**Background**

Club pilots want a radio-controlled electric motor glider that climbs under its own power, soars with the motor stopped and comes down steeply into a small field. The buyer is a hobby distributor that sells it assembled through model shops and keeps spares for it. Pilots throw it by hand, land it on grass and carry it in a family car.

**Goals**

- Span of 2.2 m.
- Flying mass of 2.25 kg with the largest battery.
- Motor power of 740 W at 14.8 V.
- Each half of the wing carries 100 N of lift, taken 500 mm from the centre plane.
- Control in pitch, roll and yaw, and a steep, slow approach on demand.
- The motor stops if the radio signal is lost.

**Constraints**

- Taken apart for the car, no piece is longer than 1.4 m.
- It takes the four-cell packs that pilots own, from 2,600 mAh and 280 g to 4,000 mAh and 400 g. The largest measures 140 × 45 × 35 mm and has an XT60 plug. All must balance without ballast and be changed without tools.
- It takes a common eight-channel 2.4 GHz receiver, 40 × 28 × 11 mm.
- It is used outdoors in sun and on wet grass.
- Motor, speed controller and servos can be replaced by the owner.
- Volume is 3,000 a year. Works cost is at most 170 euros without battery and receiver.
- The maker is a moulding shop with a small machine shop. The lightest material that it can mould weighs 0.15 g/cm³, and it has no labour for laminating or covering by hand.

**Design reasoning**

**What sizes the airframe**

Two figures pull against each other: 2.25 kg of flying mass and 100 N on each half of the wing. The wing load gives the root bending, 100 N × 0.45 m = 45 N m where the wing meets the fuselage. For the controls I take 25 m/s as fast flight and 15 m/s as the approach.

Built-up wood or a laminated skin would be lighter, but both need the handwork that the shop lacks. I choose steam-moulded foam at 0.15 g/cm³, with carbon where it bends. The wing has 42 dm² and averages about 15 mm thick, so solid it would weigh some 0.95 kg. I therefore mould cells into it from below and close them with a foam cover over the spar. The cells save about 60 g a side (38,000 mm² × 11 mm × 0.15 g/cm³).

The fuselage is two foam shells parted on the centre plane, so the parts glued between them can be laid into one half before the other closes on it. A 6 mm carbon tube lies in the boom's floor from under the wing spar to under the tailplane.

**A wing that comes apart**

A one-piece wing breaks the 1.4 m limit, so there are two halves. One way to join them is a loose carbon rod inside both spars. At 9.9 mm, solid, it would see 45 N m / 95 mm³ = 470 MPa, and it is one more piece to lose. Instead each spar projects from its root, and both meet in one aluminium sleeve across the fuselage.

The spar is an 11.9 × 10 mm carbon tube, 750 mm long. Alone it would reach 540 MPa at the sleeve's mouth. A 9.9 × 7 mm doubler glued inside its first 250 mm brings that to 45,000 × 5.95 / 847 = 316 MPa. Where the doubler ends, the plain tube sees 300 MPa, so a longer doubler would gain little.

The sleeve is 7075-T6, 16 mm outside and reamed to 12 mm from each end at the 0.8° dihedral. It carries the whole moment in the middle at about 175 MPa. Glass-filled nylon carriers hold it in the foam. Pegs on the root ribs set the incidence, and one M5 nylon screw clamps the tongues of both ribs. The servo plugs at the roots mate as the wings slide on.

**Coming down steeply, on the belly**

Spoilers would steepen the approach, but they take lift away, and the brief asks for a slow approach too. Flaps need the same two servos and add both lift and drag. They go 60° down, and ailerons that go 25° up add to the brake.

A fixed propeller of 279 mm would reach almost 100 mm below the belly and could break at any landing. The blades therefore fold. The controller brakes the motor, and the airflow lays them back on the nose.

The motor is a bought outrunner of 750 rpm per volt: 11,100 rpm unloaded, and 0.0127 N m/A × 50 A = 0.64 N m. I estimate that a blade pulls 670 N at that speed. Between fork and eye this bends the M3 pivot screw by up to 335 N × 3.8 mm / 2.65 mm³ = 480 MPa, so I specify class 12.9 with a plain shank through the eye.

A split collet grips the smooth 5 mm shaft. At 4 N m the M8 nut pulls about 2.5 kN, and the 10° cone turns that into some 2.8 N m of grip at a friction of 0.15. The motor's ten-second peak is 0.76 N m.

**Six surfaces, one linkage**

For fast flight I put 0.6 of the dynamic pressure, 230 Pa, on each surface, a third of its chord behind the hinge. For the flap I take 1.2 times the pressure at 15 m/s, at half chord.

- Elevator: 0.032 m², 0.15 N m.
- Aileron: 0.030 m², 0.11 N m.
- Rudder: under 0.08 N m.
- Flap, 60° down: 0.08 N m.

A 17 g metal-geared servo gives 0.2 N m steadily and stalls at 0.34 N m. With an 18 mm arm and a 20.6 mm horn, the surface never gets less than 0.85 of the servo's torque, at full up aileron. The elevator, fully up, gets 0.93 of it, or 0.19 N m. That is its smallest margin.

Tail servos under the canopy would help the balance, but 700 mm of the 1.8 mm steel wire, unsupported, buckles at about 2 N. I put them in the boom, below the tailplane's leading edge. The longest link is then 128 mm between its balls and buckles at about 60 N, against at most some 22 N from its stalled servo.

The cost aim decides for one servo, one arm and one horn on all six surfaces. It also decides for a tail rib and a tail seat that fit either side when turned over.

**The nose: power, air and balance**

The firewall is glass-filled nylon with a ring glued into the foam. Air enters under the spinner, passes through and along the motor, runs down a duct over the controller and leaves through the belly. The motor's leads must cross its spinning bell, so a nylon guard carries them.

Battery, straps and receiver sit on a laser-cut plywood tray. It needs no mould, which again serves the cost. The largest pack stops against a foam bulkhead and can slide 40 mm aft. That moves the centre of gravity 400 × 40 / 2,570 = 6 mm, about 3% of the chord. I estimate 31% of the mean chord at the front stop and 34% with the pack aft, inside the 28 to 35% that I want.

The controller is a bought 60 A unit with a brake and a cut-off on loss of signal. The motor takes 50 A steadily, which would leave a 50 A unit no reserve. As the controller also feeds the servos, the glider would be out of control if it overheated and failed. I allow 73 × 30 × 12 mm for the larger unit. It lies in a pocket in the belly, 0.5 mm below the battery's straps. Its regulator gives 5.5 V and 8 A, against 7.2 A for six stalled servos, through two leads with 5 A plugs. The tail leads run through openings in the boom's bulkheads, with a hump of slack so that their plugs can be drawn out through the servo pockets.

**Putting it together and taking it apart**

Firewall, screw block, keel tube, magnet, tray and fin go into the right shell, and the left shell closes on them. Carriers, sleeve and tail seats follow from outside, then the tail servos, rudder and tailplane halves. The wings are finished on their own and slide on. Motor, guard, controller, receiver and battery go in under the canopy and come out the same way. Servos and their covers are held by hot-melt and tape, which peel off.

**Check against the brief**

- Span: met, 2,206 mm.
- Longest piece: met. The fuselage is 1,266 mm and a wing half about 1,110 mm.
- Flying mass: missed. I estimate 2.57 kg before leads, 14% over, because of the foam's density. The layout is balanced for this foam, so a lighter one would need the battery further aft. Even so, the foam parts must be bought in from a moulder of lighter foam, to save 320 g and the weight of the leads. That raises the works cost, and the wing's load test must be done in the new foam.
- 100 N on each wing: to be tested. The worst calculated stress is 316 MPa in the carbon, and the hold of the foam on the spar needs a load test. At the real mass the load equals 8 g.
- Power: met by the ratings, 14.8 V × 50 A = 740 W, with a fifth in reserve in the controller's steady rating of 60 A. Whether the 11 × 8 inch propeller draws that much isn't shown. Its current must be measured, and its size matched.
- Control in pitch, roll and yaw: to be tested in flight. The servos' torque suffices by calculation, with the elevator closest to its limit.
- Steep approach: to be tested in flight.
- Motor stop on lost signal: met only when the controller's pulses stop. A receiver can hold the last throttle when the radio link drops, so the instructions must have its fail-safe set to motor off and tried on the ground.
- Battery packs: the largest fits, and all change without tools. Balance is missed for the lightest. A 280 g pack puts the centre of gravity at about 36% and wants some 20 g in the nose. Lighter foam moves the balance forward, as this pack needs, but the largest must then sit further aft. The packs' travel on the tray must be worked out afresh, and the receiver and the controller's leads may have to make way. If the foam stays, the nose must be made longer instead.
- Receiver: met, 28 mm wide on a tray of 68 mm. All eight channels are taken, one by the second supply lead.
- Sun and wet grass: to be tested. Spinner and wing servo covers are ASA, and the pushrods are stainless. The tail servo covers are still ABS, which sunlight embrittles, and must become ASA too.
- Replacement by the owner: met. Motor, controller and servos all unplug, and the 35 mm motor comes out through a 38.5 mm way.
- Volume: served by moulds for foam and plastics, with no stamping tools beyond a steel-rule die. The four aluminium pieces come to 12,000 a year, and the machine shop's hours for them must still be worked out.
- Works cost: not costed. The shared linkage, the reversible tail pieces and the plywood tray serve it. Bought-in foam parts and the 60 A controller raise it, so both belong in the sum that is held against the 170 euros.

The model that follows still has the heavy foam, the battery travel that goes with it and the ABS tail servo covers. All three hold up its release. May we buy in the foam parts, at a higher works cost?

design.py (build123d, millimetres) builds the pieces and their assembly, and ends with product, the parts list, where each made piece names the folder of its shop programs. Its other words: bodies: what moves as one, the first standing still; joins: how the copies of a body hold; joints: a tree, each at 0 in the pose drawn; stops: copies that meet at the end of a range; loops: pins that close a linkage; cables: drawn only; order: each copy with the way it comes from, and how far; show: about six seconds of the product at work; stands: false if it is held, hung or bolted down; yearly: how many are made in a year; spec: the ratings, loads, sizes and flows of such a product; drives: what moves each axis; balances: it walks, flies, swims or balances. Part 1 of 3:

FILE: design.py
"""Electric motor glider of 2.2 m span in moulded foam: folding propeller, flaps, ailerons, elevator and rudder.

x runs along the left wing, y aft from the spinner's tip, z up from the middle of the firewall. side is 1 on the left and -1 on the right.
Wing, tailplane and fin have frames of their own: X along the hinge line, Y aft from it, Z through the thickness.
"""

import functools
import math
from bisect import bisect

from build123d import *


THRUST_Z = 75.8
FLAP_POSE, AILERON_POSE = -16, 20  # trailing edge up is positive
PROP_POSE, BLADE_POSES = -20, (24, 31)  # the yoke from upright; the upper and the lower blade from the shaft
FLAP_TRAVEL, AILERON_TRAVEL, ELEVATOR_TRAVEL, RUDDER_TRAVEL = (-60, 5), (-15, 25), (-20, 20), (-25, 25)
BLADE_FOLDED, BLADE_OPEN = (18, 13), 92  # where the upper and the lower blade lie on the nose, and where their heels stop

# ---------------------------------------------------------------- fuselage
# y, half width, belly, top, height of the widest line, fullness, narrowing toward the top
HULL = [(52, 25.5, -25, 26.5, 0, 2, 0), (72, 31, -30, 37, 1, 2.05, 0.08), (95, 36, -34, 48, 3, 2.1, 0.17), (130, 41, -38, 61, 5, 2.2, 0.28),
        (180, 46, -42, 78, 8, 2.25, 0.39), (240, 50, -43, 93, 11, 2.3, 0.47), (300, 52, -42, 100, 13, 2.3, 0.5), (355, 52, -41, 100, 14, 2.35, 0.5),
        (450, 49, -39, 96, 16, 2.4, 0.48), (525, 44, -35, 91, 18, 2.4, 0.44), (600, 39, -30, 85, 20, 2.4, 0.4), (760, 30, -25, 75, 21, 2.4, 0.3),
        (850, 26, -23, 70, 21, 2.4, 0.24), (960, 23, -22, 67, 21, 2.5, 0.15), (1050, 21, -21, 66, 21, 2.7, 0.06), (1100, 20, -20, 61, 20, 2.8, 0.02),
        (1150, 17, -18, 49, 15, 3, 0), (1197, 12.5, -15, 38, 12, 3.2, 0), (1235, 8, -9, 30, 11, 3.3, 0), (1266, 4.5, -3, 24, 11, 3.4, 0)]
HULL_STATIONS = [49, 66, 84, 106, 132, 162, 196, 235, *range(280, 1050, 48), 1092, 1132, 1168, 1200, 1226, 1248, 1266]
DRAFT = 1.5  # of foam
GAP, PLAY = 0.1, 0.2  # in foam, for glue; in rigid mouldings
INSERT_MELT = 0.2  # a heat-set insert's hole is so much under its knurl
# from y, to y, side wall, floor, roof: hollow bays between the bulkheads
BAYS = [(115, 427, 8, 11, 21), (439, 515, 5, 5, 58), (527, 659, 5, 5, 5), (671, 799, 5, 5, 5), (811, 929, 5, 5, 5), (941, 1036, 5, 5, 5)]
SEAM_W, SPINE_H = 14, 10  # the lands along the boom's seam: the keel tube's bed below, and a spine above
# side view and depth in each shell: the window through the boom's bulkheads, the room of the tail servos' plugs, and the hollow under the fin
LIGHTENING = [([(650, -3), (950, -3), (950, 37), (650, 37)], 11), ([(1030, -1), (1070, -1), (1070, 17), (1056, 17), (1056, 40), (1030, 40)], 13),
              ([(1110, 0), (1132, 0), (1115, 39), (1110, 39)], 11)]
PEGS = [(433, 78), (521, 72), (521, -5), (665, 50), (805, 46), (935, 44), (1063, 33), (1212, 4)]  # they key the shells
PEG_D, PEG_H = 5, 4
LEAD_Z, LEAD_WAY = 9, (12, 5)  # the tail leads' way through the bulkheads: height, and depth in each shell
# Cooling air: the scoop under the spinner opens on the motor's open front; the air goes through and along the bell, down the duct, over the controller and out of the belly.
INLET = [(58, -40), (58, -12), (84, -12), (83, -27), (81, -40)]
DUCT = [(101, -10), (101, -27), (170, -31), (170, -10)]
OUTLET = [(390, -24), (402, -46), (422, -46), (410, -24)]
DUCT_W = 26
CANOPY_CUT = [(98, 76), (130, 35), (314, 37), (362, 118)]
CANOPY_CORNERS, CANOPY_GAP, CANOPY_WALL = (8, 22), 0.3, 8
CANOPY_ROOM = (230, 290)
# z, inner x, outer x, length: the two keys that centre its rear between pads of the shells
CANOPY_KEY, KEY_Y = [(40, 24, 36, 10), (32, 24.2, 35.8, 9.6), (27, 24.4, 31, 9.2)], 297
HATCH = [(-1, 134), (23, 134), (33, 190), (38, 245), (-1, 245)]  # half the opening under the canopy's front
CANOPY_PEG = (4, 28, 115, 44)  # diameter, length, y of its tip, z
MAGNET_Z, MAGNET, CATCH_PLATE = 89, (12, 4), (14, 1.5)
KEEL = ((430, -25), (1180, -8))  # ends of the carbon tube in the boom's floor, under the wing spar and under the tailplane
KEEL_D, KEEL_BORE = 6, 4.5
CHEEK = (24, 166)  # inner face and end of the cheeks that guide the battery's front
TRAY = [(24, 120), (34, 230), (34, 380)]  # half outline
TRAY_Z, TRAY_T = -21, 3
TRAY_WINDOW_Y, BULLET_Y = 316, 141

# ---------------------------------------------------------------- wing
WING_AT, DIHEDRAL, INCIDENCE = (0, 521, 54), 0.8, 1
# x, leading edge, trailing edge, thickness, camber
WING = [(0, -166, 55, 25.5, 3.2), (54, -164, 54, 25, 3.2), (650, -144, 49, 22, 2.8), (900, -128, 46, 18.5, 2.2), (1000, -115, 45, 16, 1.6),
        (1040, -101, 45, 14.5, 1.2), (1075, -76, 45, 11.5, 0.6), (1095, -45, 44, 8, 0.2), (1103, -16, 40, 4.5, 0)]
WING_STATIONS = [*range(54, 900, 70), 945, 985, 1015, 1040, 1060, 1076, 1088, 1097, 1103]
EDGE_T = 3  # trailing edges
STUB_X, CARRIER_T, RIB_T, ROOT_X = 50, 2, 2, 54
ROOT_PEGS, ROOT_PEG_D, ROOT_PEG_L = [(-130, 2.5), (-12, 0)], 4, 6  # they hold the wing's incidence
CARRIER_BOSS = (20, 5)  # diameter and length, round the sleeve
STUB_FAIRING = [(STUB_X, 0), (38, 1.2), (26, 4), (14, 9)]  # x, and how much the root section has grown there
FLAP_SPAN, AILERON_SPAN = (55.5, 400), (402, 1035)
END_GAP, HINGE_GAP = 1.5, 0.5
FLAP_BEVEL, AILERON_BEVEL, ELEVATOR_BEVEL, RUDDER_BEVEL = (5, 32), (14, 9), (12, 12), (14, 14)  # above and below the hinge, on both faces
FLAP_HINGES, AILERON_HINGES, ELEVATOR_HINGES, RUDDER_HINGES = (100, 230, 365), (450, 700, 980), (70, 240), (48, 135, 222)
SPAR_Y, SPAR_Z = -73, 2.3  # both spars lie at this station, and meet in the sleeve
SPAR_D, SPAR_BORE, SPAR_FROM, SPAR_L = 11.9, 10, 1, 750
DOUBLER_D, DOUBLER_BORE, DOUBLER_L = 9.9, 7, 250  # glued into the spar's root
SLEEVE_D, SLEEVE_BORE, SLEEVE_L, SLEEVE_MOUTH = 16, 12, 103, 13  # reamed from each end at the dihedral
SLEEVE_FLAT = (8, 0.7)  # length and depth of the flat under each end, which clocks it in the carriers
SPAR_COVER = [(40, -106), (82, -106), (90, -91), (168, -91), (176, -130), (544, -122), (552, -83), (632, -83), (640, -112), (880, -96),
              (880, -44), (760, -34), (660, -24), (40, -24)]
SPAR_COVER_Z = -3.7
CELLS = [(182, 300, -124, -86), (308, 430, -121, -86), (438, 534, -118, -86), (646, 754, -100, -85), (762, 872, -92, -49),
         (72, 230, -61, -29), (238, 400, -61, -29), (408, 650, -61, -29), (658, 754, -61, -39)]
CELL_SKIN = 5
WING_LEAD_Y, WING_LEAD_W = -85, 4
PLUG_AT, PLUG = (-94, 2), (16, 8, 10)  # y and z; width, height and length of the wing's six-pin plug
TONGUE_Y, TONGUE, TONGUE_END, TONGUE_GAP = -32, (15, 3.6), -9, 0.1  # one screw clamps the tongues of both root ribs on the block
TONGUE_HOLE = 6.5  # it takes up 0.75 a side in the fuselage's width
BLOCK, BLOCK_FOOT, BLOCK_BOSS = (14, 22, 12), -7, (11, 7.5)  # its size, its underside, and the diameter and length of the boss below
WING_INSERT, WING_INSERT_Z, WING_SCREW_L, WELL_D = (6, 8, 5), -5.5, 16, 11  # the brass insert's diameter, length and thread
TONGUES_TOP = TONGUE[1] + TONGUE_GAP + 0.1
BLOCK_FLOOR = -TONGUES_TOP - 0.1
SKID_X, SKID_T = 1022, 3
SKID = [(-88, 2), (-92, -8), (-85, -19), (-68, -23), (-36, -18), (-16, -6), (-20, 2)]
STRIP_T, STRIP_H = 1, 3  # carbon strips on edge
LONG_STRIP, SHORT_STRIP = 590, 215
AILERON_STRIP, TAIL_STRIP, ELEVATOR_STRIP, FIN_STRIP = (425, 22, 0.3), (42, -24, 0.3), (48, 23, 0.3), (22, -30, 0.9)  # x of the inner end, y, depth under the skin

# ---------------------------------------------------------------- tail
TAIL_AT, FIN_Y = (0, 1180, 59), 1197
TAIL = [(0, -86, 67, 14, 0), (11, -84, 67, 14, 0), (40, -79, 66, 12.5, 0), (95, -70, 65, 10, 0), (250, -42, 60, 7, 0), (285, -26, 58, 6, 0), (299, -4, 56, 5, 0), (305, 20, 50, 3.5, 0)]
TAIL_STATIONS = [11, 35, 65, 100, 145, 190, 228, 256, 276, 290, 299, 305]
SEAT_X, SEAT_T, TAIL_RIB_T, TAIL_ROOT_X = 6.5, 2.5, 2, 11
ELEVATOR_SPAN, ELEVATOR_NOTCH = (12, 272), ((12, 24), (40, 80))  # the notch lets the rudder swing
JOINER_Y, JOINER_D, JOINER_BORE, JOINER_L = -45, 6, 4, 180
TAIL_PEG_Y, TAIL_PEG, TAIL_PEG_L = -72, (4, 3), 6  # a cone; with the seat's wedge it holds the incidence
TAIL_BOSS = (10, 13, 8)  # width, height and length of the rib's boss round the joiner
WEDGE_Y, WEDGE_L, WEDGE = -18, 13, ((10.4, 4.4), (9.6, 3.8))  # width and thickness at root and tip; the tail screw clamps the rib on it
WEDGE_BOSS, TAIL_SCREW_X, SEAT_PLAY = (14, 11, 12), 17, 0.04
SMALL_INSERT = (4, 4, 3)  # diameter, length and thread of the brass inserts in wedges and coupler sockets
COUPLER, COUPLER_L, COUPLER_HOLE = 3, 46, 6
SOCKET_D, SOCKET_W, SOCKET_TAB = 7, 12, (20, -3.5, -2)  # tab: its length, underside and top
SOCKET_BOSS, SET_SCREW_L = (7.5, 6.8, 5.7), 4  # length, width and top of the boss for the set screw that clamps the coupler
FIN = [(8, -160, 69, 16, 0), (45, -151, 67, 16, 0), (68, -141, 66, 16, 0), (88, -130, 65, 15, 0), (135, -109, 62, 13, 0), (195, -83, 57, 11, 0),
       (243, -62, 53, 9.5, 0), (268, -48, 51, 8.5, 0), (286, -31, 49, 7, 0), (294, -12, 45, 5, 0), (296, 6, 40, 3.5, 0)]
FIN_STATIONS = [8, 38, 68, 98, 128, 158, 188, 216, 242, 262, 277, 287, 293, 296]
FIN_FOOT = [(0, -200), (45, -200), (45, -78), (0, -58)]  # cut from its foot to clear the servos
RUDDER_FOOT, FIN_TOP = 19.5, 243

# ---------------------------------------------------------------- servos and linkages
SERVO_L, SERVO_T, SERVO_H, SERVO_NOSE, SERVO_DOME = 28, 13, 28, 7, 2  # 17 g class; the shaft stands SERVO_NOSE from one end
LUG_L, LUG_T, LUG_Z = 6, 2, -10
SPLINE_D, SPLINE_TEETH, SPLINE_DEPTH, SPLINE_H = 5.9, 25, 0.25, 4  # the 25T servo spline
ARM_R, ARM_T, ARM_Z, ARM_HUB = 18, 2, 3.5, 9
HORN_HOLE, HORN_T, HORN_SEAT, HORN_FOOT, HORN_FLANGE = (8, -19), 2, -3.5, (6, 17, 1), (14, 4.5, 20.5, 1.5)
BALL_D, BALL_Z, BALL_H, LINK_L, LINK_HOLE = 4.8, 3.5, 5.5, 16, 5.5  # M2 ball link
ROD_D, ROD_WIRE, ROD_THREAD, ROD_L, RUDDER_ROD_L = 2, 1.8, 11, 90, 109
FLAP_SERVO, AILERON_SERVO = (150, -111, -7.7, 12), (612, -97, -6.7, 20)  # x of the blister, y of the shaft, z of the cover's seat, the arm's angle
BLISTER_X = 7  # from the servo's top
COVER, COVER_T, COVER_CORNER = (-71, 14, -35, 28), 2, 3
BLISTER = [(0, 22, -33, 26, 7), (-13, 19, -26, 21, 7), (-21, 12, -15, 16, 5)]  # z, width, front, rear, corner
TAIL_SERVO, TAIL_COVER_X, TAIL_COVER_T = (10.5, 1078, 30.5), 17.1, 1
TAIL_COVER = (52, 31, 1086, 14)  # length, height, and y and z of its middle
HINGE_D, HINGE_L, KNUCKLE_D, KNUCKLE_W, HINGE_NOTCH = 3, 16, 4, 4.4, (5.2, 7)

# ---------------------------------------------------------------- drive
FIREWALL_Y, FIREWALL_T, NOSE_D = 49, 3, 50
MOUNT_Y = FIREWALL_Y + FIREWALL_T
DOWN_THRUST = 4  # moulded into the nose; the thrust passes just under the centre of gravity
SIDE_THRUST = 1.5  # to the right, moulded into the firewall
VENT_R, VENT_D = 12.5, 6  # four vents, in line with the windows of the motor's foot
RING_D, RING_WALL, RING_L = 43, 2, 22
MOTOR_D, MOTOR_L, SHAFT_D, SHAFT_L = 35, 48, 5, 16
MOTOR_HOLES = [(12.5, 0), (-12.5, 0), (0, 9.5), (0, -9.5)]  # the 25 and 19 pattern of 35 mm outrunners
MOTOR_SLOTS, MOTOR_MAGNETS, MOTOR_BEARINGS = 12, 14, (1.5, 35)
MOTOR_BAY, MOTOR_WAY = (41, 104), 38.5  # the bay's diameter and end; the way through the bulkhead that stops the battery
# The guard carries the motor's leads over the bell and down behind it
GUARD_Y, GUARD_Z = (63, 102, 109), (-13, 19, 24.6)  # its front, its leg and its rear; its foot, its floor and its top
GUARD_W, GUARD_FLANGE, GUARD_T = 15, 20, 1
PIVOT_Y, PIVOT_R, PIVOT_HOLE, BLADE_EYE = 37.5, 28, 3.1, 3.15  # for M3 screws with lock nuts
BLADE_SCREW_L, BLADE_SHANK = 20, 14  # the plain shank carries the blade's eye and both ears of the fork
YOKE_W, YOKE_T, YOKE_BORE, FORK_W, HEEL = 15, 8, 8.1, 8.2, 4.3
FORK_FLOOR = PIVOT_R - HEEL - YOKE_T / 2 * math.tan(math.radians(BLADE_OPEN - 90))
ROOT_W, PROP_R, PROP_PITCH = 8, 139.5, 203  # 11 x 8 inch, 8 mm roots
BLADE = [(30, 7.4, 6.6, 0), (36, 9, 5.2, 0.25), (43, 12.6, 4.4, 0.7), (52, 18, 3.7, 1), (70, 23, 3.1, 1), (90, 23, 2.7, 1), (110, 19.5, 2.3, 1),
         (126, 14.5, 2.1, 1), (135, 10, 2, 1), (PROP_R, 5, 1.8, 1)]  # radius, chord, thickness, share of the pitch angle
BLADE_CAMBER, BLADE_TAPER = 0.7, 0.3  # shares of the half thickness: a nearly flat face behind, and a thin trailing edge
NECK_SQUARE = 0.5  # the neck leaves the eye nearly square, and rounds off into the aerofoil without a step
COLLET_Y, COLLET_END, COLLET_SLIT = 22, 48, (0.8, 36)  # the slit's width, and the y that it reaches
CONE_Y, CONE_ANGLE = 42.5, 10
COLLET_THREAD, COLLET_BORE = (8, 12), SHAFT_D  # M8, and its length; the plain nut runs on by hand and is tightened to 4 N m, and the propeller's drag keeps it tight
WASHER = (16, 1.6, 8.4)
BACKPLATE_Y, BACKPLATE_T, BACKPLATE_HUB, REGISTER_D = 47.5, 2, 16, 46.8
SPINNER = [(4, 1), (11, 8.5), (18.5, 21), (23, 34), (25, 46.5)]  # radius, y
SPINNER_WALL, SPINNER_SEAT = 1.5, 13

# ---------------------------------------------------------------- electrics
BATTERY = (45, 140, 35)  # 4 cells, 4000 mAh
BATTERY_FRONT = BAYS[0][0]  # against the bulkhead; it slides 40 aft under its straps to set the balance
BATTERY_Y = BATTERY_FRONT + BATTERY[1] / 2
STRAP_W, STRAP_T, STRAP_YS = 20, 1.5, (184, 242)
ESC, ESC_Y, ESC_Z = (30, 73, 12), 212, -35
RECEIVER, RECEIVER_Y, CHANNELS, PIN_PITCH = (28, 40, 11), 358, 8, 2.54
AERIAL, AERIAL_X = (6, 32, 1), 24
EXTENSION, TAIL_EXTENSION = (28, 4, 10), (9, 1045, LEAD_Z)  # a servo's plug in the socket of its lead
SERVO_CORE, SUPPLY_CORE, PHASE_LEAD, BATTERY_LEAD = 1.2, 1.6, 3.5, 4.4  # over the insulation of 26, 20, 14 and 12 AWG

AIR = Pos(0, 0, THRUST_Z)
CENTRE = Pos(WING_AT) * Rot(-INCIDENCE, 0, 0)
WINGS = {side: CENTRE * Rot(0, -side * DIHEDRAL, 0) for side in (1, -1)}
TAILPLANE = Pos(TAIL_AT)
UPRIGHT = Plane((0, FIN_Y, 0), x_dir=(0, 0, 1), z_dir=(-1, 0, 0)).location
NOSE = Pos(0, MOUNT_Y, 0) * Rot(DOWN_THRUST, 0, 0) * Pos(0, -MOUNT_Y, 0)
DRIVE = NOSE * Pos(0, MOUNT_Y, 0) * Rot(0, 0, -SIDE_THRUST) * Pos(0, -MOUNT_Y, 0)
HUB = DRIVE * Rot(0, PROP_POSE, 0)
AFT = Rot(-90, 0, 0)  # turns a round piece's Z aft
BASE = (Align.CENTER, Align.CENTER, Align.MIN)
TOP = (Align.CENTER, Align.CENTER, Align.MAX)


def tan(degrees):
    return math.tan(math.radians(degrees))


def row_at(rows, x):
    """The row at x, on curves that pass through the given rows and never overshoot them."""
    rates = [[(v - u) / (b[0] - a[0]) for u, v in zip(a, b)] for a, b in zip(rows, rows[1:])]
    slopes = [rates[0], *([2 * p * q / (p + q) if p * q > 0 else 0 for p, q in zip(a, b)] for a, b in zip(rates, rates[1:])), rates[-1]]
    k = min(max(bisect([r[0] for r in rows], x) - 1, 0), len(rows) - 2)
    h = rows[k + 1][0] - rows[k][0]
    t = (x - rows[k][0]) / h
    return [(1 + 2 * t) * (1 - t) ** 2 * a + t * (1 - t) ** 2 * h * p + t * t * (3 - 2 * t) * b + t * t * (t - 1) * h * q
            for a, b, p, q in zip(rows[k], rows[k + 1], slopes[k], slopes[k + 1])]


def block(x0, x1, y0, y1, z0, z1):
    return Solid.make_box(x1 - x0, y1 - y0, z1 - z0, Plane((x0, y0, z0)))


def outline(points, radius=0):
    """A flat face with these corners, rounded."""
    face = Face(Wire.make_polygon(points))
    face = face if face.normal_at().Z > 0 else Face(Wire.make_polygon(points[::-1]))
    return face.fillet_2d(radius, face.vertices()) if radius else face


def rectangle(x0, x1, y0, y1, radius=0):
    return outline([(x0, y0), (x1, y0), (x1, y1), (x0, y1)], radius)


def prism(face, start, end, plane=Plane.XY):
    """The face, from start to end along the plane's normal."""
    return Solid.extrude(plane.offset(start) * face, plane.z_dir * (end - start))


def pocket(x0, x1, y0, y1, floor, mouth, radius=1, plane=Plane.XY):
    """A drafted pocket whose floor has these sizes."""
    grow = abs(mouth - floor) * tan(DRAFT)
    return Solid.make_loft([plane.offset(at) * rectangle(x0 - g, x1 + g, y0 - g, y1 + g, radius).outer_wire() for at, g in ((floor, 0), (mouth, grow))], ruled=True)


def rod(start, end, d, end_d=None):
    """A cylinder or cone from one point to another."""
    way = Vector(end) - Vector(start)
    plane = Plane(Vector(start), z_dir=way)
    return Solid.make_cone(d / 2, end_d / 2, way.length, plane) if end_d else Solid.make_cylinder(d / 2, way.length, plane)


def drilled(at, along, d, depth):
    """A drilled hole with its point."""
    r = d / 2
    section = Face(Wire.make_polygon([(0, 0, -0.5), (r, 0, -0.5), (r, 0, depth), (0, 0, depth + r / tan(59))]))
    return Plane(Vector(at), z_dir=along) * Solid.revolve(section, 360, Axis.Z)


def point(place, *at):
    return (place * Pos(*at)).position


def direction(place, *way):
    return point(place, *way) - place.position


# ================================================================ skins
def hull_curve(y, half, belly, top, waist, full, narrow, x=0.0, lean=0.0):
    """The left half of a fuselage section, from belly to top. It leaves the seam with draft; lean drafts a bulkhead."""
    points = []
    for k in range(13):
        c, s = abs(math.cos(math.radians(15 * k - 90))), math.sin(math.radians(15 * k - 90))
        r = (c ** full + abs(s) ** full) ** (-1 / full)
        out = r * c * (1 - narrow * max(r * s, 0) ** 2)
        points.append(Vector(x + (half - x) * out, y + lean * half * out, waist + (top - waist if s > 0 else waist - belly) * r * s))
    ways = [Vector(way, way * lean * half / (half - x), tan(DRAFT)) * (near.X - x) for way, near in ((1, points[1]), (-1, points[-2]))]
    return Edge.make_spline(points, ways, parameters=list(range(13)), scale=False)


def half_section(*row, **shift):
    curve = hull_curve(*row, **shift)
    return Wire([curve, Edge.make_line(curve @ 1, curve @ 0)])


def whole_section(*row):
    curve = hull_curve(*row)
    return Wire([curve, curve.mirror(Plane.YZ)])


@functools.cache
def hull():
    """The left half of the fuselage's skin."""
    return Solid.make_loft([half_section(*row_at(HULL, y), x=-0.3) for y in HULL_STATIONS]).cut(block(-10, 0, 0, 1300, -100, 150), NOSE * block(-50, 50, 0, MOUNT_Y, -50, 50))


def bay(start, end, wall, floor, roof):
    count, sections = max(4, round((end - start) / 32)), []
    for k in range(count + 1):
        y, half, belly, top, waist, *shape = row_at(HULL, start + (end - start) * k / count)
        waist = min(waist, (belly + floor + top - roof) / 2 + 6)
        sections.append(half_section(y, half - wall, belly + floor, top - roof, waist, *shape, x=-1, lean=tan(DRAFT) * (1 - 2 * k / count)))
    return Solid.make_loft(sections)


def ordinates(row, y):
    """Underside and top of a flying surface's section at y: four-digit thickness on a mean line that ends at the hinge."""
    _, front, rear, thick, camber = row
    s, u = max((y - front) / (rear - front), 0), max(1 - y / front, 0) if front < 0 and y < 0 else 1
    half = 5 * (thick - 0.3 * EDGE_T) * (0.2969 * s ** 0.5 - 0.126 * s - 0.3516 * s ** 2 + 0.2843 * s ** 3 - 0.1036 * s ** 4) + s * EDGE_T / 2
    mean = camber * 6.75 * u * (1 - u) ** 2
    return mean - half, mean + half


def foil(rows, x, grow=0.0):
    """The section at x, grown all round."""
    _, front, rear, thick, camber = row_at(rows, x)
    row = (x, front - grow, rear + grow, thick + 1.5 * grow, camber)
    shares = [1 - math.cos(math.radians(9 * k)) for k in range(11)]
    ys = [row[1] + (row[2] - row[1]) * s for s in shares]
    lower = [Vector(x, y, ordinates(row, y)[0] - grow * s / 2) for y, s in zip(ys, shares)]
    upper = [Vector(x, y, ordinates(row, y)[1] + grow * s / 2) for y, s in zip(ys, shares)]
    curve = Edge.make_spline(lower[:0:-1] + upper, parameters=list(range(21)))
    return Wire([curve, Edge.make_line(upper[-1], lower[-1])])


@functools.cache
def skin(name):
    rows, stations = {"wing": (WING, WING_STATIONS), "tail": (TAIL, TAIL_STATIONS), "fin": (FIN, FIN_STATIONS)}[name]
    return Solid.make_loft([foil(rows, x) for x in stations])


def plate_of(rows, x, start, end):
    """A flat plate with the outline of the section at x."""
    return Solid.extrude(Pos(start - x, 0, 0) * Face(foil(rows, x)), (end - start, 0, 0))


def bevelled(corners, bevel, way):
    """A control surface's room (way 1) or the gap that it swings in (way -1). Corners at y 0 lie on the hinge line, where the face is bevelled."""
    reach = 20

    def level(z, angle):
        return Wire.make_polygon([(x, y or way * (HINGE_GAP + abs(z) * tan(angle)), z) for x, y in corners])
    return Solid.make_loft([level(-reach, bevel[1]), level(0, 0), level(reach, bevel[0])], ruled=True)


def behind(start, end, bevel, way):
    return bevelled([(start, 0), (end, 0), (end, 100), (start, 100)], bevel, way)


def hinge_notches(stations):
    w, l = HINGE_NOTCH
    return [block(x - w / 2, x + w / 2, -l / 2, l / 2, -20, 20) for x in stations]


def hinge_holes(stations, way, side=1):
    """Place, direction, diameter and depth of the holes for the hinges' shanks."""
    return [((side * x, way * HINGE_NOTCH[1] / 2, 0), (0, way, 0), HINGE_D, HINGE_L - HINGE_NOTCH[1] / 2) for x in stations]


def horn_seat(x):
    w, front, rear, _ = HORN_FLANGE
    return [block(x - w / 2 - GAP, x + w / 2 + GAP, -1, rear + GAP, -20, HORN_SEAT),
            block(x - HORN_T / 2 - GAP / 2, x + HORN_T / 2 + GAP / 2, HORN_FOOT[0] - GAP, HORN_FOOT[1] + GAP, -20, HORN_FOOT[2] + GAP)]


def strip_place(rows, at, length, side=1):
    """A strip lies just under the lower skin; its origin is the middle of its outer edge."""
    x, y, sunk = at
    inner, outer = (ordinates(row_at(rows, s), y)[0] + sunk for s in (x, x + length))
    return Pos(side * (x + length / 2), y, (inner + outer) / 2) * Rot(0, -side * math.degrees(math.atan2(outer - inner, length)), 0)


def strip_slot(rows, at, length):
    return strip_place(rows, at, length) * block(-length / 2 - 0.5, length / 2 + 0.5, -(STRIP_T + GAP) / 2, (STRIP_T + GAP) / 2, -10, STRIP_H)


# ================================================================ fuselage
def canopy_room(gap=0.0):
    """The cut for the canopy, seen from the side."""
    face = outline([*CANOPY_CUT, (CANOPY_CUT[0][0], CANOPY_CUT[-1][1])])
    for corner, radius in zip(CANOPY_CUT[1:3], CANOPY_CORNERS):
        face = face.fillet_2d(radius, [face.vertices().sort_by_distance(corner)[0]])
    return prism(Face(face.outer_wire().offset_2d(-gap)) if gap else face, -70, 70, Plane.YZ)


def catch_place():
    """On the fuselage's face behind the canopy; Z points into the canopy."""
    (y0, z0), (y1, z1) = CANOPY_CUT[2:]
    return Plane((0, y0 + (y1 - y0) * (MAGNET_Z - z0) / (z1 - z0), MAGNET_Z), x_dir=(1, 0, 0), z_dir=(0, z0 - z1, y1 - y0)).location


def tail_recess():
    """Where the tail seat and the tailplane's root lie in the left side of fin and fuselage."""
    return TAILPLANE * Solid.make_loft([Pos(x - TAIL_ROOT_X, 0, 0) * foil(TAIL, TAIL_ROOT_X, grow) for x, grow in ((SEAT_X, 0.2), (25, 0.8))], ruled=True)


def sleeve_rise():
    """The sleeve's axis lies halfway up its two slanted bores."""
    return SLEEVE_L / 4 * tan(DIHEDRAL)


def sleeve_seat_z():
    """Height of the sleeve's axis in a carrier."""
    return SPAR_Z + sleeve_rise() - (STUB_X + (CARRIER_T - CARRIER_BOSS[1]) / 2) * tan(DIHEDRAL)


def carrier_bosses(play=0.0):
    """They sit in the foam and take the root rib's pegs and the sleeve."""
    bosses = [*((y, z, ROOT_PEG_D + 3.4, PEG_H) for y, z in ROOT_PEGS), (SPAR_Y, sleeve_seat_z(), *CARRIER_BOSS)]
    return [rod((STUB_X + 1, y, z), (STUB_X - length - 2 * play, y, z), d + play, d - 0.4 + play) for y, z, d, length in bosses]


def tray_outline(grow=0.0):
    half = [(x + grow, y) for x, y in TRAY]
    half[0], half[-1] = (half[0][0], half[0][1] - grow), (half[-1][0], half[-1][1] + grow)
    return outline(half + [(-x, y) for x, y in half[::-1]], 4)


def lands():
    """What stays standing in the bays: the keel tube's bed, the boom's spine, the battery's cheek, and the pad for the canopy's key."""
    (y0, _), (y1, _) = KEEL
    ridge = [(y, row_at(HULL, y)[3] - SPINE_H) for y in range(BAYS[2][0] - 5, BAYS[-1][1] + 60, 65)]
    pad_top, _, pad_x, key_l = CANOPY_KEY[0]
    return [*(prism(outline(corners), -2, SEAM_W / 2, Plane.YZ) for corners in ([*KEEL, (y1, -50), (y0, -50)], [*ridge, (ridge[-1][0], 110), (ridge[0][0], 110)])),
            pocket(BATTERY_FRONT - 10, CHEEK[1], -50, 50, CHEEK[0], 60, 2, Plane.YZ),
            pocket(KEY_Y - key_l, KEY_Y + key_l, CANOPY_KEY[-1][0], pad_top + 3, pad_x + CANOPY_GAP, 60, 2, Plane.YZ)]


def servo_room(floor, mouth):
    """The pocket for a servo that lies on its side, in the servo's X and Z; floor and mouth along its -Y."""
    flat = Plane.XZ
    back, nose = SERVO_NOSE - SERVO_L - GAP, SERVO_NOSE + GAP
    return [pocket(back, nose, -SERVO_H - GAP, 1, floor, mouth, 0.5, flat),
            pocket(back - LUG_L, nose + LUG_L, LUG_Z - 0.3, LUG_Z + LUG_T + 0.3, floor + math.copysign(0.01, floor), mouth * 1.1, 0.5, flat),
            pocket(-10, 10, 0, 9, floor * 0.9, mouth * 1.2, 2, flat),
            pocket(nose - 2, nose + 7, -SERVO_H + 0.5, -SERVO_H + 12.5, floor + math.copysign(1, floor), mouth * 1.3, 2, flat)]


def tail_servo_place(side):
    x, y, z = TAIL_SERVO
    return Plane((side * x, y, z), x_dir=(0, -1, 0), z_dir=(0, 0, 1)).location


@functools.cache
def shell_outside():
    """The left shell as the cavity forms it."""
    length, height, y, z = TAIL_COVER
    with BuildPart() as shell:
        add(hull())
        # wing root fairing
        add(WINGS[1] * Solid.make_loft([Pos(x - ROOT_X, 0, 0) * foil(WING, ROOT_X, grow) for x, grow in STUB_FAIRING]))
        # seats of the carrier's bosses and the wing socket
        add([WINGS[1] * boss for boss in carrier_bosses(GAP)], mode=Mode.SUBTRACT)
        add(WINGS[1] * pocket(PLUG_AT[0] - PLUG[0] / 2 - 0.4, PLUG_AT[0] + PLUG[0] / 2 + 0.4, PLUG_AT[1] - PLUG[1] / 2 - 0.4, PLUG_AT[1] + PLUG[1] / 2 + 0.4, STUB_X - 9, STUB_X + 5, 1, Plane.YZ), mode=Mode.SUBTRACT)
        # room for the rudder and the tailplane
        add(UPRIGHT * behind(RUDDER_FOOT - END_GAP, 100, RUDDER_BEVEL, -1), mode=Mode.SUBTRACT)
        add(tail_recess(), mode=Mode.SUBTRACT)
        # tail servo and its cover
        add(pocket(y - length / 2 - GAP, y + length / 2 + GAP, z - height / 2 - GAP, z + height / 2 + GAP, TAIL_COVER_X, 30, COVER_CORNER, Plane.YZ), mode=Mode.SUBTRACT)
        add([tail_servo_place(1) * room for room in servo_room(SERVO_T / 2, -12)], mode=Mode.SUBTRACT)
    return shell.part


@functools.cache
def shell_hollows():
    """What the core forms in the left shell."""
    side_view = Plane.YZ
    ring_end, (bay_d, bay_end), guard_top = MOUNT_Y + RING_L, MOTOR_BAY, GUARD_Z[2] + GAP
    peg_d, _, peg_y, peg_z = CANOPY_PEG
    (keel_y0, keel_z0), (keel_y1, keel_z1) = KEEL
    hollows = [bay(*sizes).cut(*lands()) for sizes in BAYS] + [prism(outline(corners, 2), -1, depth, side_view) for corners, depth in LIGHTENING]
    # motor bay, the way of its leads with the grooves for the guard's flanges, and the cooling ducts
    way_end = BATTERY_FRONT + 8
    hollows += [NOSE * room for room in (
        rod((0, FIREWALL_Y, 0), (0, ring_end + GAP, 0), RING_D + GAP), rod((0, ring_end - 1, 0), (0, bay_end, 0), bay_d), rod((0, bay_end - 1, 0), (0, way_end, 0), MOTOR_WAY),
        prism(outline([(54, 10), (54, 22), (61, guard_top), (way_end, guard_top), (way_end, 10)]), -1, GUARD_W / 2 + GAP, side_view),
        block(-1, GUARD_FLANGE / 2 + GAP, GUARD_Y[0], way_end, guard_top - GUARD_T - 2 * GAP, guard_top))]
    hollows += [prism(outline(corners, 1.5), -1, DUCT_W / 2, side_view) for corners in (INLET, DUCT, OUTLET)]
    # canopy, its peg and its magnet
    hollows += [canopy_room(), prism(outline(HATCH), 18, 40), prism(rectangle(peg_y - 2, 135, 20, peg_z + peg_d / 2 + GAP), -1, peg_d / 2 + GAP, side_view),
                catch_place() * rod((0, 0, -MAGNET[1]), (0, 0, 2), MAGNET[0] + GAP)]
    # tray, the battery's front, controller, keel and the tail leads
    hollows += [prism(tray_outline(GAP), TRAY_Z, TRAY_Z + TRAY_T + GAP),
                block(-1, BATTERY[0] / 2 + 0.5, BATTERY_FRONT - GAP, BATTERY_Y, TRAY_Z + TRAY_T - GAP, TRAY_Z + TRAY_T + BATTERY[2] + 1),
                block(-1, ESC[0] / 2 + 1.5, ESC_Y - ESC[1] / 2 - 12, ESC_Y + ESC[1] / 2 + 24, ESC_Z, TRAY_Z - 1),
                rod((0, keel_y0 - 1, keel_z0), (0, keel_y1 + 1, keel_z1), KEEL_D + GAP),
                prism(rectangle(BAYS[0][1] - 10, BAYS[-1][0] + 10, LEAD_Z - LEAD_WAY[0] / 2, LEAD_Z + LEAD_WAY[0] / 2, 3), -1, LEAD_WAY[1], side_view)]
    # ways of the sleeve, the tongues, the wing leads and the wing screw; the screw block's bed
    sleeve_z, (block_w, block_l, block_h) = SPAR_Z + sleeve_rise(), BLOCK
    hollows += [CENTRE * rod((-1, SPAR_Y, sleeve_z), (STUB_X + 1, SPAR_Y, sleeve_z), SLEEVE_D + 2.5, SLEEVE_D + 0.5),
                CENTRE * pocket(TONGUE_Y - 8.5, TONGUE_Y + 8.5, -4.6, 5, STUB_X + 1, -1, 1, side_view),
                WINGS[1] * pocket(PLUG_AT[0] - 7, PLUG_AT[0] + 1, PLUG_AT[1] - 3, PLUG_AT[1] + 3, STUB_X - 8, -2, 2, side_view),
                CENTRE * Pos(0, TONGUE_Y, BLOCK_FOOT) * block(-1, block_w / 2 + GAP, -block_l / 2 - GAP, block_l / 2 + GAP, 0, block_h + GAP),
                CENTRE * rod((0, TONGUE_Y, BLOCK_FOOT - BLOCK_BOSS[1] - GAP), (0, TONGUE_Y, 60), WELL_D + GAP)]
    return hollows + [UPRIGHT * fin_blank()]


def shell_pegs(play=0.0):
    """The right shell's pegs, or with play the left shell's sockets; both as on the left."""
    way = 1 if play else -1
    return [rod((-way, y, z), (way * (PEG_H + 2 * play), y, z), PEG_D + 0.2 + play, PEG_D - 0.8 + play) for y, z in PEGS]


@functools.cache
def plain_shell():
    with BuildPart() as shell:
        add(shell_outside())
        add(shell_hollows(), mode=Mode.SUBTRACT)
    return shell.part


def make_left_shell():
    with BuildPart() as shell:
        add(plain_shell())
        add(shell_pegs(GAP), mode=Mode.SUBTRACT)
    return shell.part


def make_right_shell():
    with BuildPart() as shell:
        add(plain_shell())
        add(shell_pegs())
    return shell.part.mirror(Plane.YZ)


def canopy_holes():
    d, length, y, z = CANOPY_PEG
    return [((0, y, z), (0, 1, 0), d + GAP, length)]


def canopy_hollow():
    """The canopy is hollow from below."""
    sections = []
    for k in range(6):
        y, half, belly, top, waist, *shape = row_at(HULL, CANOPY_ROOM[0] + (CANOPY_ROOM[1] - CANOPY_ROOM[0]) * k / 5)
        sections.append(whole_section(y, half - CANOPY_WALL, belly + CANOPY_WALL, top - CANOPY_WALL - 2, waist, *shape))
    return Solid.make_loft(sections)


def canopy_skin():
    return Solid.make_loft([whole_section(*row_at(HULL, y)) for y in HULL_STATIONS if 80 < y < 430])


def catch_seat():
    r, t = CATCH_PLATE[0] / 2 + GAP, CATCH_PLATE[1]
    return catch_place() * rod((0, 0, 0), (0, 0, t), 2 * (r + t * tan(60)), 2 * r)


def canopy_keys():
    """Their slopes lead the canopy in, and their flanks hold it across."""
    key = Solid.make_loft([Pos(0, KEY_Y, z) * rectangle(inner, outer, -length / 2, length / 2, 1.5).outer_wire() for z, inner, outer, length in CANOPY_KEY], ruled=True)
    return [key, key.mirror(Plane.YZ)]


def make_canopy(holes=True):
    with BuildPart() as canopy:
        add(canopy_skin())
        add(canopy_hollow(), mode=Mode.SUBTRACT)
        add(canopy_room(CANOPY_GAP), mode=Mode.INTERSECT)
        add(canopy_keys())
        add(catch_seat(), mode=Mode.SUBTRACT)
        if holes:
            add([drilled(*hole) for hole in canopy_holes()], mode=Mode.SUBTRACT)
    return canopy.part


def make_catch_plate():
    with BuildPart() as plate:
        Cylinder(CATCH_PLATE[0] / 2, CATCH_PLATE[1], align=BASE)
    return plate.part


MOTOR_SEAT = Pos(0, 0, FIREWALL_T) * Rot(0, SIDE_THRUST, 0)  # in the firewall


def firewall_room():
    """The inside of the ring, down to the motor's slanted seat."""
    inner = RING_D - 2 * RING_WALL
    return rod((0, 0, 0), (0, 0, FIREWALL_T + RING_L), inner - 0.4, inner + 0.2) - MOTOR_SEAT * block(-40, 40, -40, 40, -10, 0)


def make_firewall():
    """Z runs aft from its front face, and Y down."""
    end, outer, face = FIREWALL_T + RING_L, RING_D / 2, MOTOR_SEAT * Pos(0, 0, -FIREWALL_T)
    with BuildPart() as firewall:
        with BuildSketch(Plane.XZ):
            Polygon((5, -1), (NOSE_D / 2 - 0.2, -1), (HULL[0][1], FIREWALL_T - 1), (HULL[0][1], FIREWALL_T), (outer, FIREWALL_T), (outer - 0.25, end), (5, end), align=None)
        revolve(axis=Axis.Z)
        add([firewall_room(), face * block(-40, 40, -40, 40, -10, 0)], mode=Mode.SUBTRACT)
        # ways for the motor's leads above, and for the cooling air below
        for way, width, start in ((-1, GUARD_W + 1, 1), (1, DUCT_W - 2, 5)):
            add(Pos(0, way * outer, 0) * pocket(-width / 2, width / 2, -9, 9, FIREWALL_T + start, end + 1), mode=Mode.SUBTRACT)
        with PolarLocations(VENT_R, 4, 45):
            Cylinder(VENT_D / 2, 3 * FIREWALL_T, mode=Mode.SUBTRACT)
        for x, y in MOTOR_HOLES:
            add([Pos(point(MOTOR_SEAT, x, y, -0.6)) * rod((0, 0, -3), (0, 0, 2), 3.4), face * rod((x, y, -0.5), (x, y, 2.4), 7.8, 2)], mode=Mode.SUBTRACT)
    return firewall.part


def guard_channel():
    """The leads' way in the guard: along its floor, round a corner and down its leg."""
    (front, leg, rear), (foot, floor, top) = GUARD_Y, GUARD_Z
    side = outline([(front - 1, floor + GUARD_T), (leg + GUARD_T, floor + GUARD_T), (leg + GUARD_T + 0.4, foot - 1), (rear + 5, foot - 1), (rear + 5, top + 1), (front - 1, top + 1)])
    side = side.fillet_2d(GUARD_T + 2, [side.vertices().sort_by_distance((leg + GUARD_T, floor + GUARD_T))[0]])
    return prism(side, -GUARD_W, GUARD_W, Plane.YZ) & guard_taper(GUARD_T)


def guard_taper(inset):
    half, (foot, _, top) = GUARD_W / 2 - inset, GUARD_Z
    return prism(outline([(-half, top + 2), (half, top + 2), (half - 0.45, foot - 2), (0.45 - half, foot - 2)]), -GUARD_Y[2] - 10, 0, Plane.XZ)


def make_lead_guard():
    """It slides in from the hatch, with its flanges in the shells' grooves."""
    (front, leg, rear), (foot, floor, top) = GUARD_Y, GUARD_Z
    with BuildPart() as guard:
        with BuildSketch(Plane.YZ) as side:
            Polygon((front + 0.1, floor), (leg, floor), (leg + 0.4, foot), (rear - 0.4, foot), (rear, top), (front, top), align=None)
            fillet(side.vertices().sort_by_distance((leg, floor))[0], 2)
        extrude(amount=GUARD_W, both=True)
        add(guard_taper(0), mode=Mode.INTERSECT)
        add(prism(rectangle(-GUARD_FLANGE / 2, GUARD_FLANGE / 2, front, rear, 2), top - GUARD_T, top))
        add(guard_channel(), mode=Mode.SUBTRACT)
    return guard.part


def make_tray():
    with BuildPart() as tray:
        with BuildSketch():
            add(tray_outline())
            with Locations([(side * (BATTERY[0] + STRAP_T) / 2, y) for side in (1, -1) for y in STRAP_YS]):
                SlotOverall(STRAP_W + 3, TRAY_T, rotation=90, mode=Mode.SUBTRACT)
            # windows for the motor's plugs, for the controller, and for its leads
            for y, length in ((BULLET_Y + 2, 30), (ESC_Y, ESC[1] + 6), (TRAY_WINDOW_Y, 36)):
                with Locations((0, y)):
                    RectangleRounded(ESC[0] + 4, length, 4, mode=Mode.SUBTRACT)
        extrude(amount=TRAY_T)
    return tray.part


def tongue_z(side):
    return side * (TONGUE_GAP + TONGUE[1] / 2)


def make_carrier(side):
    """The plate on the fuselage that holds the sleeve and the wing socket."""
    with BuildPart() as carrier:
        add(plate_of(WING, ROOT_X, STUB_X, STUB_X + CARRIER_T))
        add(carrier_bosses())
        with BuildSketch(Plane.YZ.offset(ROOT_X)):
            with Locations((SPAR_Y, sleeve_seat_z())):
                Circle(SLEEVE_D / 2 + 0.15)
                add(rectangle(-SLEEVE_D, SLEEVE_D, -SLEEVE_D, SLEEVE_FLAT[1] - SLEEVE_D / 2 - 0.15), mode=Mode.SUBTRACT)
            with Locations(ROOT_PEGS):
                Circle((ROOT_PEG_D + PLAY) / 2)
        extrude(amount=-15, mode=Mode.SUBTRACT)
        with BuildSketch(Plane.YZ.offset(STUB_X)):
            with Locations(PLUG_AT):
                Rectangle(PLUG[0] + 0.15, PLUG[1] + 0.15)
            with Locations((TONGUE_Y, tongue_z(side))):
                RectangleRounded(TONGUE[0] + 1.6, TONGUE[1] + 1.6, 0.5)
        extrude(amount=CARRIER_T, mode=Mode.SUBTRACT)
        if side < 0:
            mirror(about=Plane.YZ, mode=Mode.REPLACE)
    return carrier.part


def sleeve_bores():
    """Mouth and direction of the bore for each spar."""
    return [((side * SLEEVE_L / 2, 0, sleeve_rise()), tuple(Vector(-side, 0, -tan(DIHEDRAL)).normalized())) for side in (1, -1)]


def make_sleeve():
    """Its two bores meet in the middle; their mouths are chamfered, so that no edge bites the carbon."""
    (length, depth), (mouth, way) = SLEEVE_FLAT, sleeve_bores()[0]
    bore = Plane(mouth, z_dir=way)
    with BuildPart() as sleeve:
        with BuildSketch(Plane.YZ):
            Circle(SLEEVE_D / 2)
        extrude(amount=SLEEVE_L / 2)
        with Locations((SLEEVE_L / 2, 0, depth - SLEEVE_D / 2)):
            Box(2 * length, SLEEVE_D, 2 * depth, align=TOP, mode=Mode.SUBTRACT)
        add([bore * rod((0, 0, -1), (0, 0, SLEEVE_L / 2 + 1), SLEEVE_BORE), bore * rod((0, 0, -0.5), (0, 0, 1), SLEEVE_MOUTH + 1, SLEEVE_MOUTH - 2)], mode=Mode.SUBTRACT)
        mirror(about=Plane.YZ)
    return sleeve.part


def insert_seat():
    """It narrows inward; the insert's knurl melts into it."""
    d = WING_INSERT[0] - INSERT_MELT
    return rod((0, 0, WING_INSERT_Z), (0, 0, BLOCK_FOOT - BLOCK_BOSS[1] - 1), d - 0.1, d + 0.1)


def make_screw_block():
    """Both tongues lie between its cheeks. The insert is set from below, so that the screw draws it on its shoulder."""
    (w, l, h), half = BLOCK, TONGUE[0] / 2 + 0.7
    with BuildPart() as part:
        with BuildSketch(Plane.XY.offset(BLOCK_FOOT)):
            RectangleRounded(w, l, 1)
        extrude(amount=h, taper=0.7)
        add(rod((0, 0, BLOCK_FOOT), (0, 0, BLOCK_FOOT - BLOCK_BOSS[1]), BLOCK_BOSS[0], BLOCK_BOSS[0] - 0.3))
        add([pocket(-w, w, -half, half, BLOCK_FLOOR, h), insert_seat()], mode=Mode.SUBTRACT)
        with Locations((0, 0, BLOCK_FLOOR)):
            CounterSinkHole(2.65, 3.25, h, 90)
    return part.part


# ================================================================ wing
def wing_servo_place(servo, side=1):
    x, y, seat, _ = servo
    return Plane((side * (x - BLISTER_X), y, seat + GAP + SERVO_T / 2), x_dir=(0, 1, 0), z_dir=(side, 0, 0)).location


def horn_x(servo):
    """The horn stands in line with the servo's arm."""
    return servo[0] - BLISTER_X + ARM_Z + ARM_T / 2


def wing_leads():
    """For each wing servo: the x of its case's bottom, the y of its lead's groove, and the x of its plug."""
    return [(x - BLISTER_X - SERVO_H, y, x - BLISTER_X - SERVO_H - 6 - EXTENSION[0] / 2) for (x, *_), y in ((FLAP_SERVO, PLUG_AT[0] - 5), (AILERON_SERVO, WING_LEAD_Y))]


def cover_seats(deeper=0):
    x0, x1, y0, y1 = COVER
    return [pocket(x + x0 - GAP, x + x1 + GAP, y + y0 - GAP, y + y1 + GAP, seat + deeper, -20, COVER_CORNER) for x, y, seat, _ in (FLAP_SERVO, AILERON_SERVO)]


def wing_cells():
    """Their roofs follow the upper skin."""
    roof = Pos(0, 0, -CELL_SKIN) * skin("wing")
    return [pocket(*cell, 12, SPAR_COVER_Z - 1, 5) & roof for cell in CELLS]

@functools.cache
def plain_wing():
    """The left wing without its hinges' holes."""
    lead = WING_LEAD_W / 2
    with BuildPart() as wing:
        add(skin("wing"))
        add(behind(0, FLAP_SPAN[1] + 1, FLAP_BEVEL, -1), mode=Mode.SUBTRACT)
        add(behind(FLAP_SPAN[1] + 1, AILERON_SPAN[1] + END_GAP, AILERON_BEVEL, -1), mode=Mode.SUBTRACT)
        add(hinge_notches(FLAP_HINGES + AILERON_HINGES), mode=Mode.SUBTRACT)
        add(prism(outline(SPAR_COVER, 3), -20, SPAR_COVER_Z), mode=Mode.SUBTRACT)
        add(cover_seats(), mode=Mode.SUBTRACT)
        add([wing_servo_place(servo) * room for servo in (FLAP_SERVO, AILERON_SERVO) for room in servo_room(-SERVO_T / 2, 12)], mode=Mode.SUBTRACT)
        # the leads' grooves and the plugs' beds
        for end, y, x in wing_leads():
            add(block(ROOT_X + 5, end + 4, y - lead, y + lead, -20, 3), mode=Mode.SUBTRACT)
            add(block(x - EXTENSION[0] / 2 - 1, x + EXTENSION[0] / 2 + 1, y - lead - GAP, y + lead + GAP, -20, EXTENSION[2] / 2 + GAP), mode=Mode.SUBTRACT)
        add(block(ROOT_X - 5, ROOT_X + 24, PLUG_AT[0] - PLUG[0] / 2 - GAP, WING_LEAD_Y + lead + 0.5, -20, PLUG_AT[1] + PLUG[1] / 2 + GAP), mode=Mode.SUBTRACT)
        add(wing_cells(), mode=Mode.SUBTRACT)
        add(block(SKID_X - SKID_T / 2 - GAP / 2, SKID_X + SKID_T / 2 + GAP / 2, SKID[1][0], SKID[-2][0], -20, SKID[0][1]), mode=Mode.SUBTRACT)
        with BuildSketch(Plane.YZ):
            with Locations((SPAR_Y, SPAR_Z - 15)):
                SlotCenterToCenter(30, SPAR_D + GAP, rotation=90)
        extrude(amount=SPAR_FROM + SPAR_L + 1, mode=Mode.SUBTRACT)
    return wing.part


def wing_holes(side):
    return hinge_holes(FLAP_HINGES + AILERON_HINGES, -1, side)


def make_wing(side, holes=True):
    with BuildPart() as wing:
        add(plain_wing())
        if side < 0:
            mirror(about=Plane.YZ, mode=Mode.REPLACE)
        if holes:
            add([drilled(*hole) for hole in wing_holes(side)], mode=Mode.SUBTRACT)
    return wing.part


def make_spar_cover(side):
    with BuildPart() as cover:
        add(skin("wing"))
        add(prism(Face(outline(SPAR_COVER, 3).outer_wire().offset_2d(-GAP)), -20, SPAR_COVER_Z), mode=Mode.INTERSECT)
        add(cover_seats(deeper=4), mode=Mode.SUBTRACT)
        if side < 0:
            mirror(about=Plane.YZ, mode=Mode.REPLACE)
    return cover.part


def surface_holes(stations, side):
    return hinge_holes(stations, 1, side)


def make_flap(side, holes=True):
    with BuildPart() as flap:
        add(skin("wing"))
        add(behind(*FLAP_SPAN, FLAP_BEVEL, 1), mode=Mode.INTERSECT)
        add(hinge_notches(FLAP_HINGES), mode=Mode.SUBTRACT)
        add(horn_seat(horn_x(FLAP_SERVO)), mode=Mode.SUBTRACT)
        if side < 0:
            mirror(about=Plane.YZ, mode=Mode.REPLACE)
        if holes:
            add([drilled(*hole) for hole in surface_holes(FLAP_HINGES, side)], mode=Mode.SUBTRACT)
    return flap.part


def make_aileron(side, holes=True):
    with BuildPart() as aileron:
        add(skin("wing"))
        add(behind(*AILERON_SPAN, AILERON_BEVEL, 1), mode=Mode.INTERSECT)
        add(hinge_notches(AILERON_HINGES), mode=Mode.SUBTRACT)
        add(horn_seat(horn_x(AILERON_SERVO)), mode=Mode.SUBTRACT)
        add(strip_slot(WING, AILERON_STRIP, LONG_STRIP), mode=Mode.SUBTRACT)
        if side < 0:
            mirror(about=Plane.YZ, mode=Mode.REPLACE)
        if holes:
            add([drilled(*hole) for hole in surface_holes(AILERON_HINGES, side)], mode=Mode.SUBTRACT)
    return aileron.part


def root_rib_holes(side):
    return [((0, TONGUE_Y, tongue_z(side) + TONGUE[1] / 2), (0, 0, -1), TONGUE_HOLE, TONGUE[1] + 1)]


def make_root_rib(side, holes=True):
    inner = ROOT_X - RIB_T
    with BuildPart() as rib:
        add(plate_of(WING, ROOT_X, inner, ROOT_X))
        with BuildSketch(Plane.YZ.offset(inner)):
            with Locations((SPAR_Y, SPAR_Z)):
                Circle((SPAR_D + 0.15) / 2)
            with Locations(PLUG_AT):
                Rectangle(PLUG[0] + 0.15, PLUG[1] + 0.15)
        extrude(amount=RIB_T, mode=Mode.SUBTRACT)
        # pegs and tongue taper, for draft and as a lead-in
        add([rod((inner, y, z), (inner - ROOT_PEG_L, y, z), ROOT_PEG_D, ROOT_PEG_D - 0.4) for y, z in ROOT_PEGS])
        with BuildSketch(Plane.YZ.offset(TONGUE_END)):
            with Locations((TONGUE_Y, tongue_z(side))):
                RectangleRounded(TONGUE[0] - 1, TONGUE[1] - 0.2, 0.5)
        with BuildSketch(Plane.YZ.offset(inner)):
            with Locations((TONGUE_Y, tongue_z(side))):
                RectangleRounded(TONGUE[0] + 1, TONGUE[1] + 1, 0.5)
        loft(ruled=True)
        if side < 0:
            mirror(about=Plane.YZ, mode=Mode.REPLACE)
        if holes:
            add([drilled(*hole) for hole in root_rib_holes(side)], mode=Mode.SUBTRACT)
    return rib.part


def blister(wall=0.0):
    """The bulge over a servo's arm, or the room inside it; z 0 is the cover's seat."""
    levels = [(z + (wall if k == len(BLISTER) - 1 else 0), w / 2 - wall, front + wall * 1.2, rear - wall * 1.1, r - wall) for k, (z, w, front, rear, r) in enumerate(BLISTER)]
    return Solid.make_loft([Pos(0, 0, z) * rectangle(-half, half, front, rear, r).outer_wire() for z, half, front, rear, r in levels])


def rod_exit():
    """The pushrod's way out of the blister."""
    x = ARM_Z + ARM_T + BALL_Z - BLISTER_X
    return pocket(x - 3, x + 3, BLISTER[-1][3] + 1.5, COVER[3] + 5, 0, -30, 1.5)


def make_servo_cover(side):
    x0, x1, y0, y1 = COVER
    with BuildPart() as cover:
        with BuildSketch():
            add(rectangle(x0, x1, y0, y1, COVER_CORNER))
        extrude(amount=-COVER_T)
        add(blister())
        add(blister(COVER_T), mode=Mode.SUBTRACT)
        add(rod_exit(), mode=Mode.SUBTRACT)
        if side < 0:
            mirror(about=Plane.YZ, mode=Mode.REPLACE)
    return cover.part


def make_skid():
    with BuildPart() as skid:
        with BuildSketch(Plane.YZ):
            with BuildLine():
                Spline(SKID[1:-1])
                Polyline(SKID[-2], SKID[-1], SKID[0], SKID[1])
            make_face()
        extrude(amount=SKID_T / 2, both=True)
    return skid.part


# ================================================================ tail
@functools.cache
def fin_blank():
    with BuildPart() as fin:
        add(skin("fin"))
        add(behind(0, 400, RUDDER_BEVEL, -1), mode=Mode.SUBTRACT)
        add(block(FIN_TOP, 400, -200, 100, -20, 20), mode=Mode.SUBTRACT)
        add(prism(outline(FIN_FOOT), -20, 20), mode=Mode.SUBTRACT)
    return fin.part


def seat_bosses():
    """y and diameter of the tail seat's bosses round the joiner and the rib's peg."""
    return [(JOINER_Y, JOINER_D + 3.6), (TAIL_PEG_Y, TAIL_PEG[0] + 3.2)]


FIN_HOLES = hinge_holes(RUDDER_HINGES, -1)


def make_fin(holes=True):
    into_fin = UPRIGHT.inverse()
    with BuildPart() as fin:
        add(fin_blank())
        add([into_fin * tail_recess(), into_fin * tail_recess().mirror(Plane.YZ)], mode=Mode.SUBTRACT)
        for y, d in [*seat_bosses(), (0, COUPLER_HOLE)]:
            add(into_fin * TAILPLANE * rod((-15, y, 0), (15, y, 0), d + GAP), mode=Mode.SUBTRACT)
        add(hinge_notches(RUDDER_HINGES), mode=Mode.SUBTRACT)
        add(strip_slot(FIN, FIN_STRIP, SHORT_STRIP), mode=Mode.SUBTRACT)
        if holes:
            add([drilled(*hole) for hole in FIN_HOLES], mode=Mode.SUBTRACT)
    return fin.part


def rudder_horn_x():
    return TAIL_SERVO[2] + ARM_Z + ARM_T / 2


def make_rudder(holes=True):
    """Its balance horn takes the whole top of the fin."""
    with BuildPart() as rudder:
        add(skin("fin"))
        add(bevelled([(0, 0), (FIN_TOP + END_GAP, 0), (FIN_TOP + END_GAP, -200), (0, -200)], RUDDER_BEVEL, 1), mode=Mode.SUBTRACT)
        add(block(0, RUDDER_FOOT, -200, 100, -20, 20), mode=Mode.SUBTRACT)
        add(hinge_notches(RUDDER_HINGES), mode=Mode.SUBTRACT)
        add(horn_seat(rudder_horn_x()), mode=Mode.SUBTRACT)
        if holes:
            add([drilled(*hole) for hole in surface_holes(RUDDER_HINGES, 1)], mode=Mode.SUBTRACT)
    return rudder.part


def tail_plate(start, end):
    """The tailplane's root section ahead of the coupler."""
    return plate_of(TAIL, TAIL_ROOT_X, start, end) - block(start - 1, end + 1, -SOCKET_D / 2 - 1, 100, -20, 20)


def tail_peg(play=0.0):
    """The rib's cone, or with play its seat, which runs through."""
    (root, tip), x, length = TAIL_PEG, SEAT_X + SEAT_T, SEAT_X + SEAT_T if play else TAIL_PEG_L
    return rod((x, TAIL_PEG_Y, 0), (x - length, TAIL_PEG_Y, 0), root + play, root + play + (tip - root) * length / TAIL_PEG_L)


def tail_wedge(play=0.0):
    """The seat's wedge, or with play its slot in the rib, which runs through."""
    share = 1.2 if play else 1
    tip = [a + (b - a) * share for a, b in zip(*WEDGE)]
    return Solid.make_loft([Plane.YZ.offset(SEAT_X + SEAT_T + x) * Pos(WEDGE_Y, 0) * rectangle(-(w + 5 * play) / 2, (w + 5 * play) / 2, -(t + play) / 2, (t + play) / 2, 0.8).outer_wire()
                            for x, (w, t) in ((0, WEDGE[0]), (WEDGE_L * share, tip))], ruled=True)


TAIL_SEAT_HOLES = [((TAIL_SCREW_X, WEDGE_Y, WEDGE[0][1] / 2), (0, 0, -1), SMALL_INSERT[0] - INSERT_MELT, WEDGE[0][1] + 1)]


def make_tail_seat(holes=True):
    with BuildPart() as seat:
        add(tail_plate(SEAT_X, SEAT_X + SEAT_T))
        with BuildSketch(Plane.YZ.offset(SEAT_X)):
            for y, d in seat_bosses():
                with Locations((y, 0)):
                    Circle(d / 2)
        extrude(amount=-SEAT_X + GAP, taper=1)
        add(tail_wedge())
        add([rod((0, JOINER_Y, 0), (SEAT_X + SEAT_T, JOINER_Y, 0), JOINER_D + 0.35, JOINER_D + 0.15), tail_peg(SEAT_PLAY)], mode=Mode.SUBTRACT)
        if holes:
            add([drilled(*hole) for hole in TAIL_SEAT_HOLES], mode=Mode.SUBTRACT)
    return seat.part


TAIL_RIB_BOSSES = [(JOINER_Y, TAIL_BOSS), (WEDGE_Y, WEDGE_BOSS)]
TAIL_RIB_HOLES = [((TAIL_SCREW_X, WEDGE_Y, WEDGE_BOSS[1] / 2), (0, 0, -1), 3.2, WEDGE_BOSS[1] + 1)]


def make_tail_rib(holes=True):
    inner = TAIL_ROOT_X - TAIL_RIB_T
    with BuildPart() as rib:
        add(tail_plate(inner, TAIL_ROOT_X))
        for y, (width, height, length) in TAIL_RIB_BOSSES:
            with BuildSketch(Plane.YZ.offset(TAIL_ROOT_X)):
                with Locations((y, 0)):
                    RectangleRounded(width, height, 3.5)
            extrude(amount=length, taper=0.6)
        add(tail_peg())
        add(tail_wedge(SEAT_PLAY), mode=Mode.SUBTRACT)
        add([rod((TAIL_ROOT_X, JOINER_Y, 0), (x, JOINER_Y, 0), JOINER_D + 0.15, JOINER_D + 0.45) for x in (inner, TAIL_ROOT_X + TAIL_BOSS[2])], mode=Mode.SUBTRACT)
        if holes:
            add([drilled(*hole) for hole in TAIL_RIB_HOLES], mode=Mode.SUBTRACT)
    return rib.part
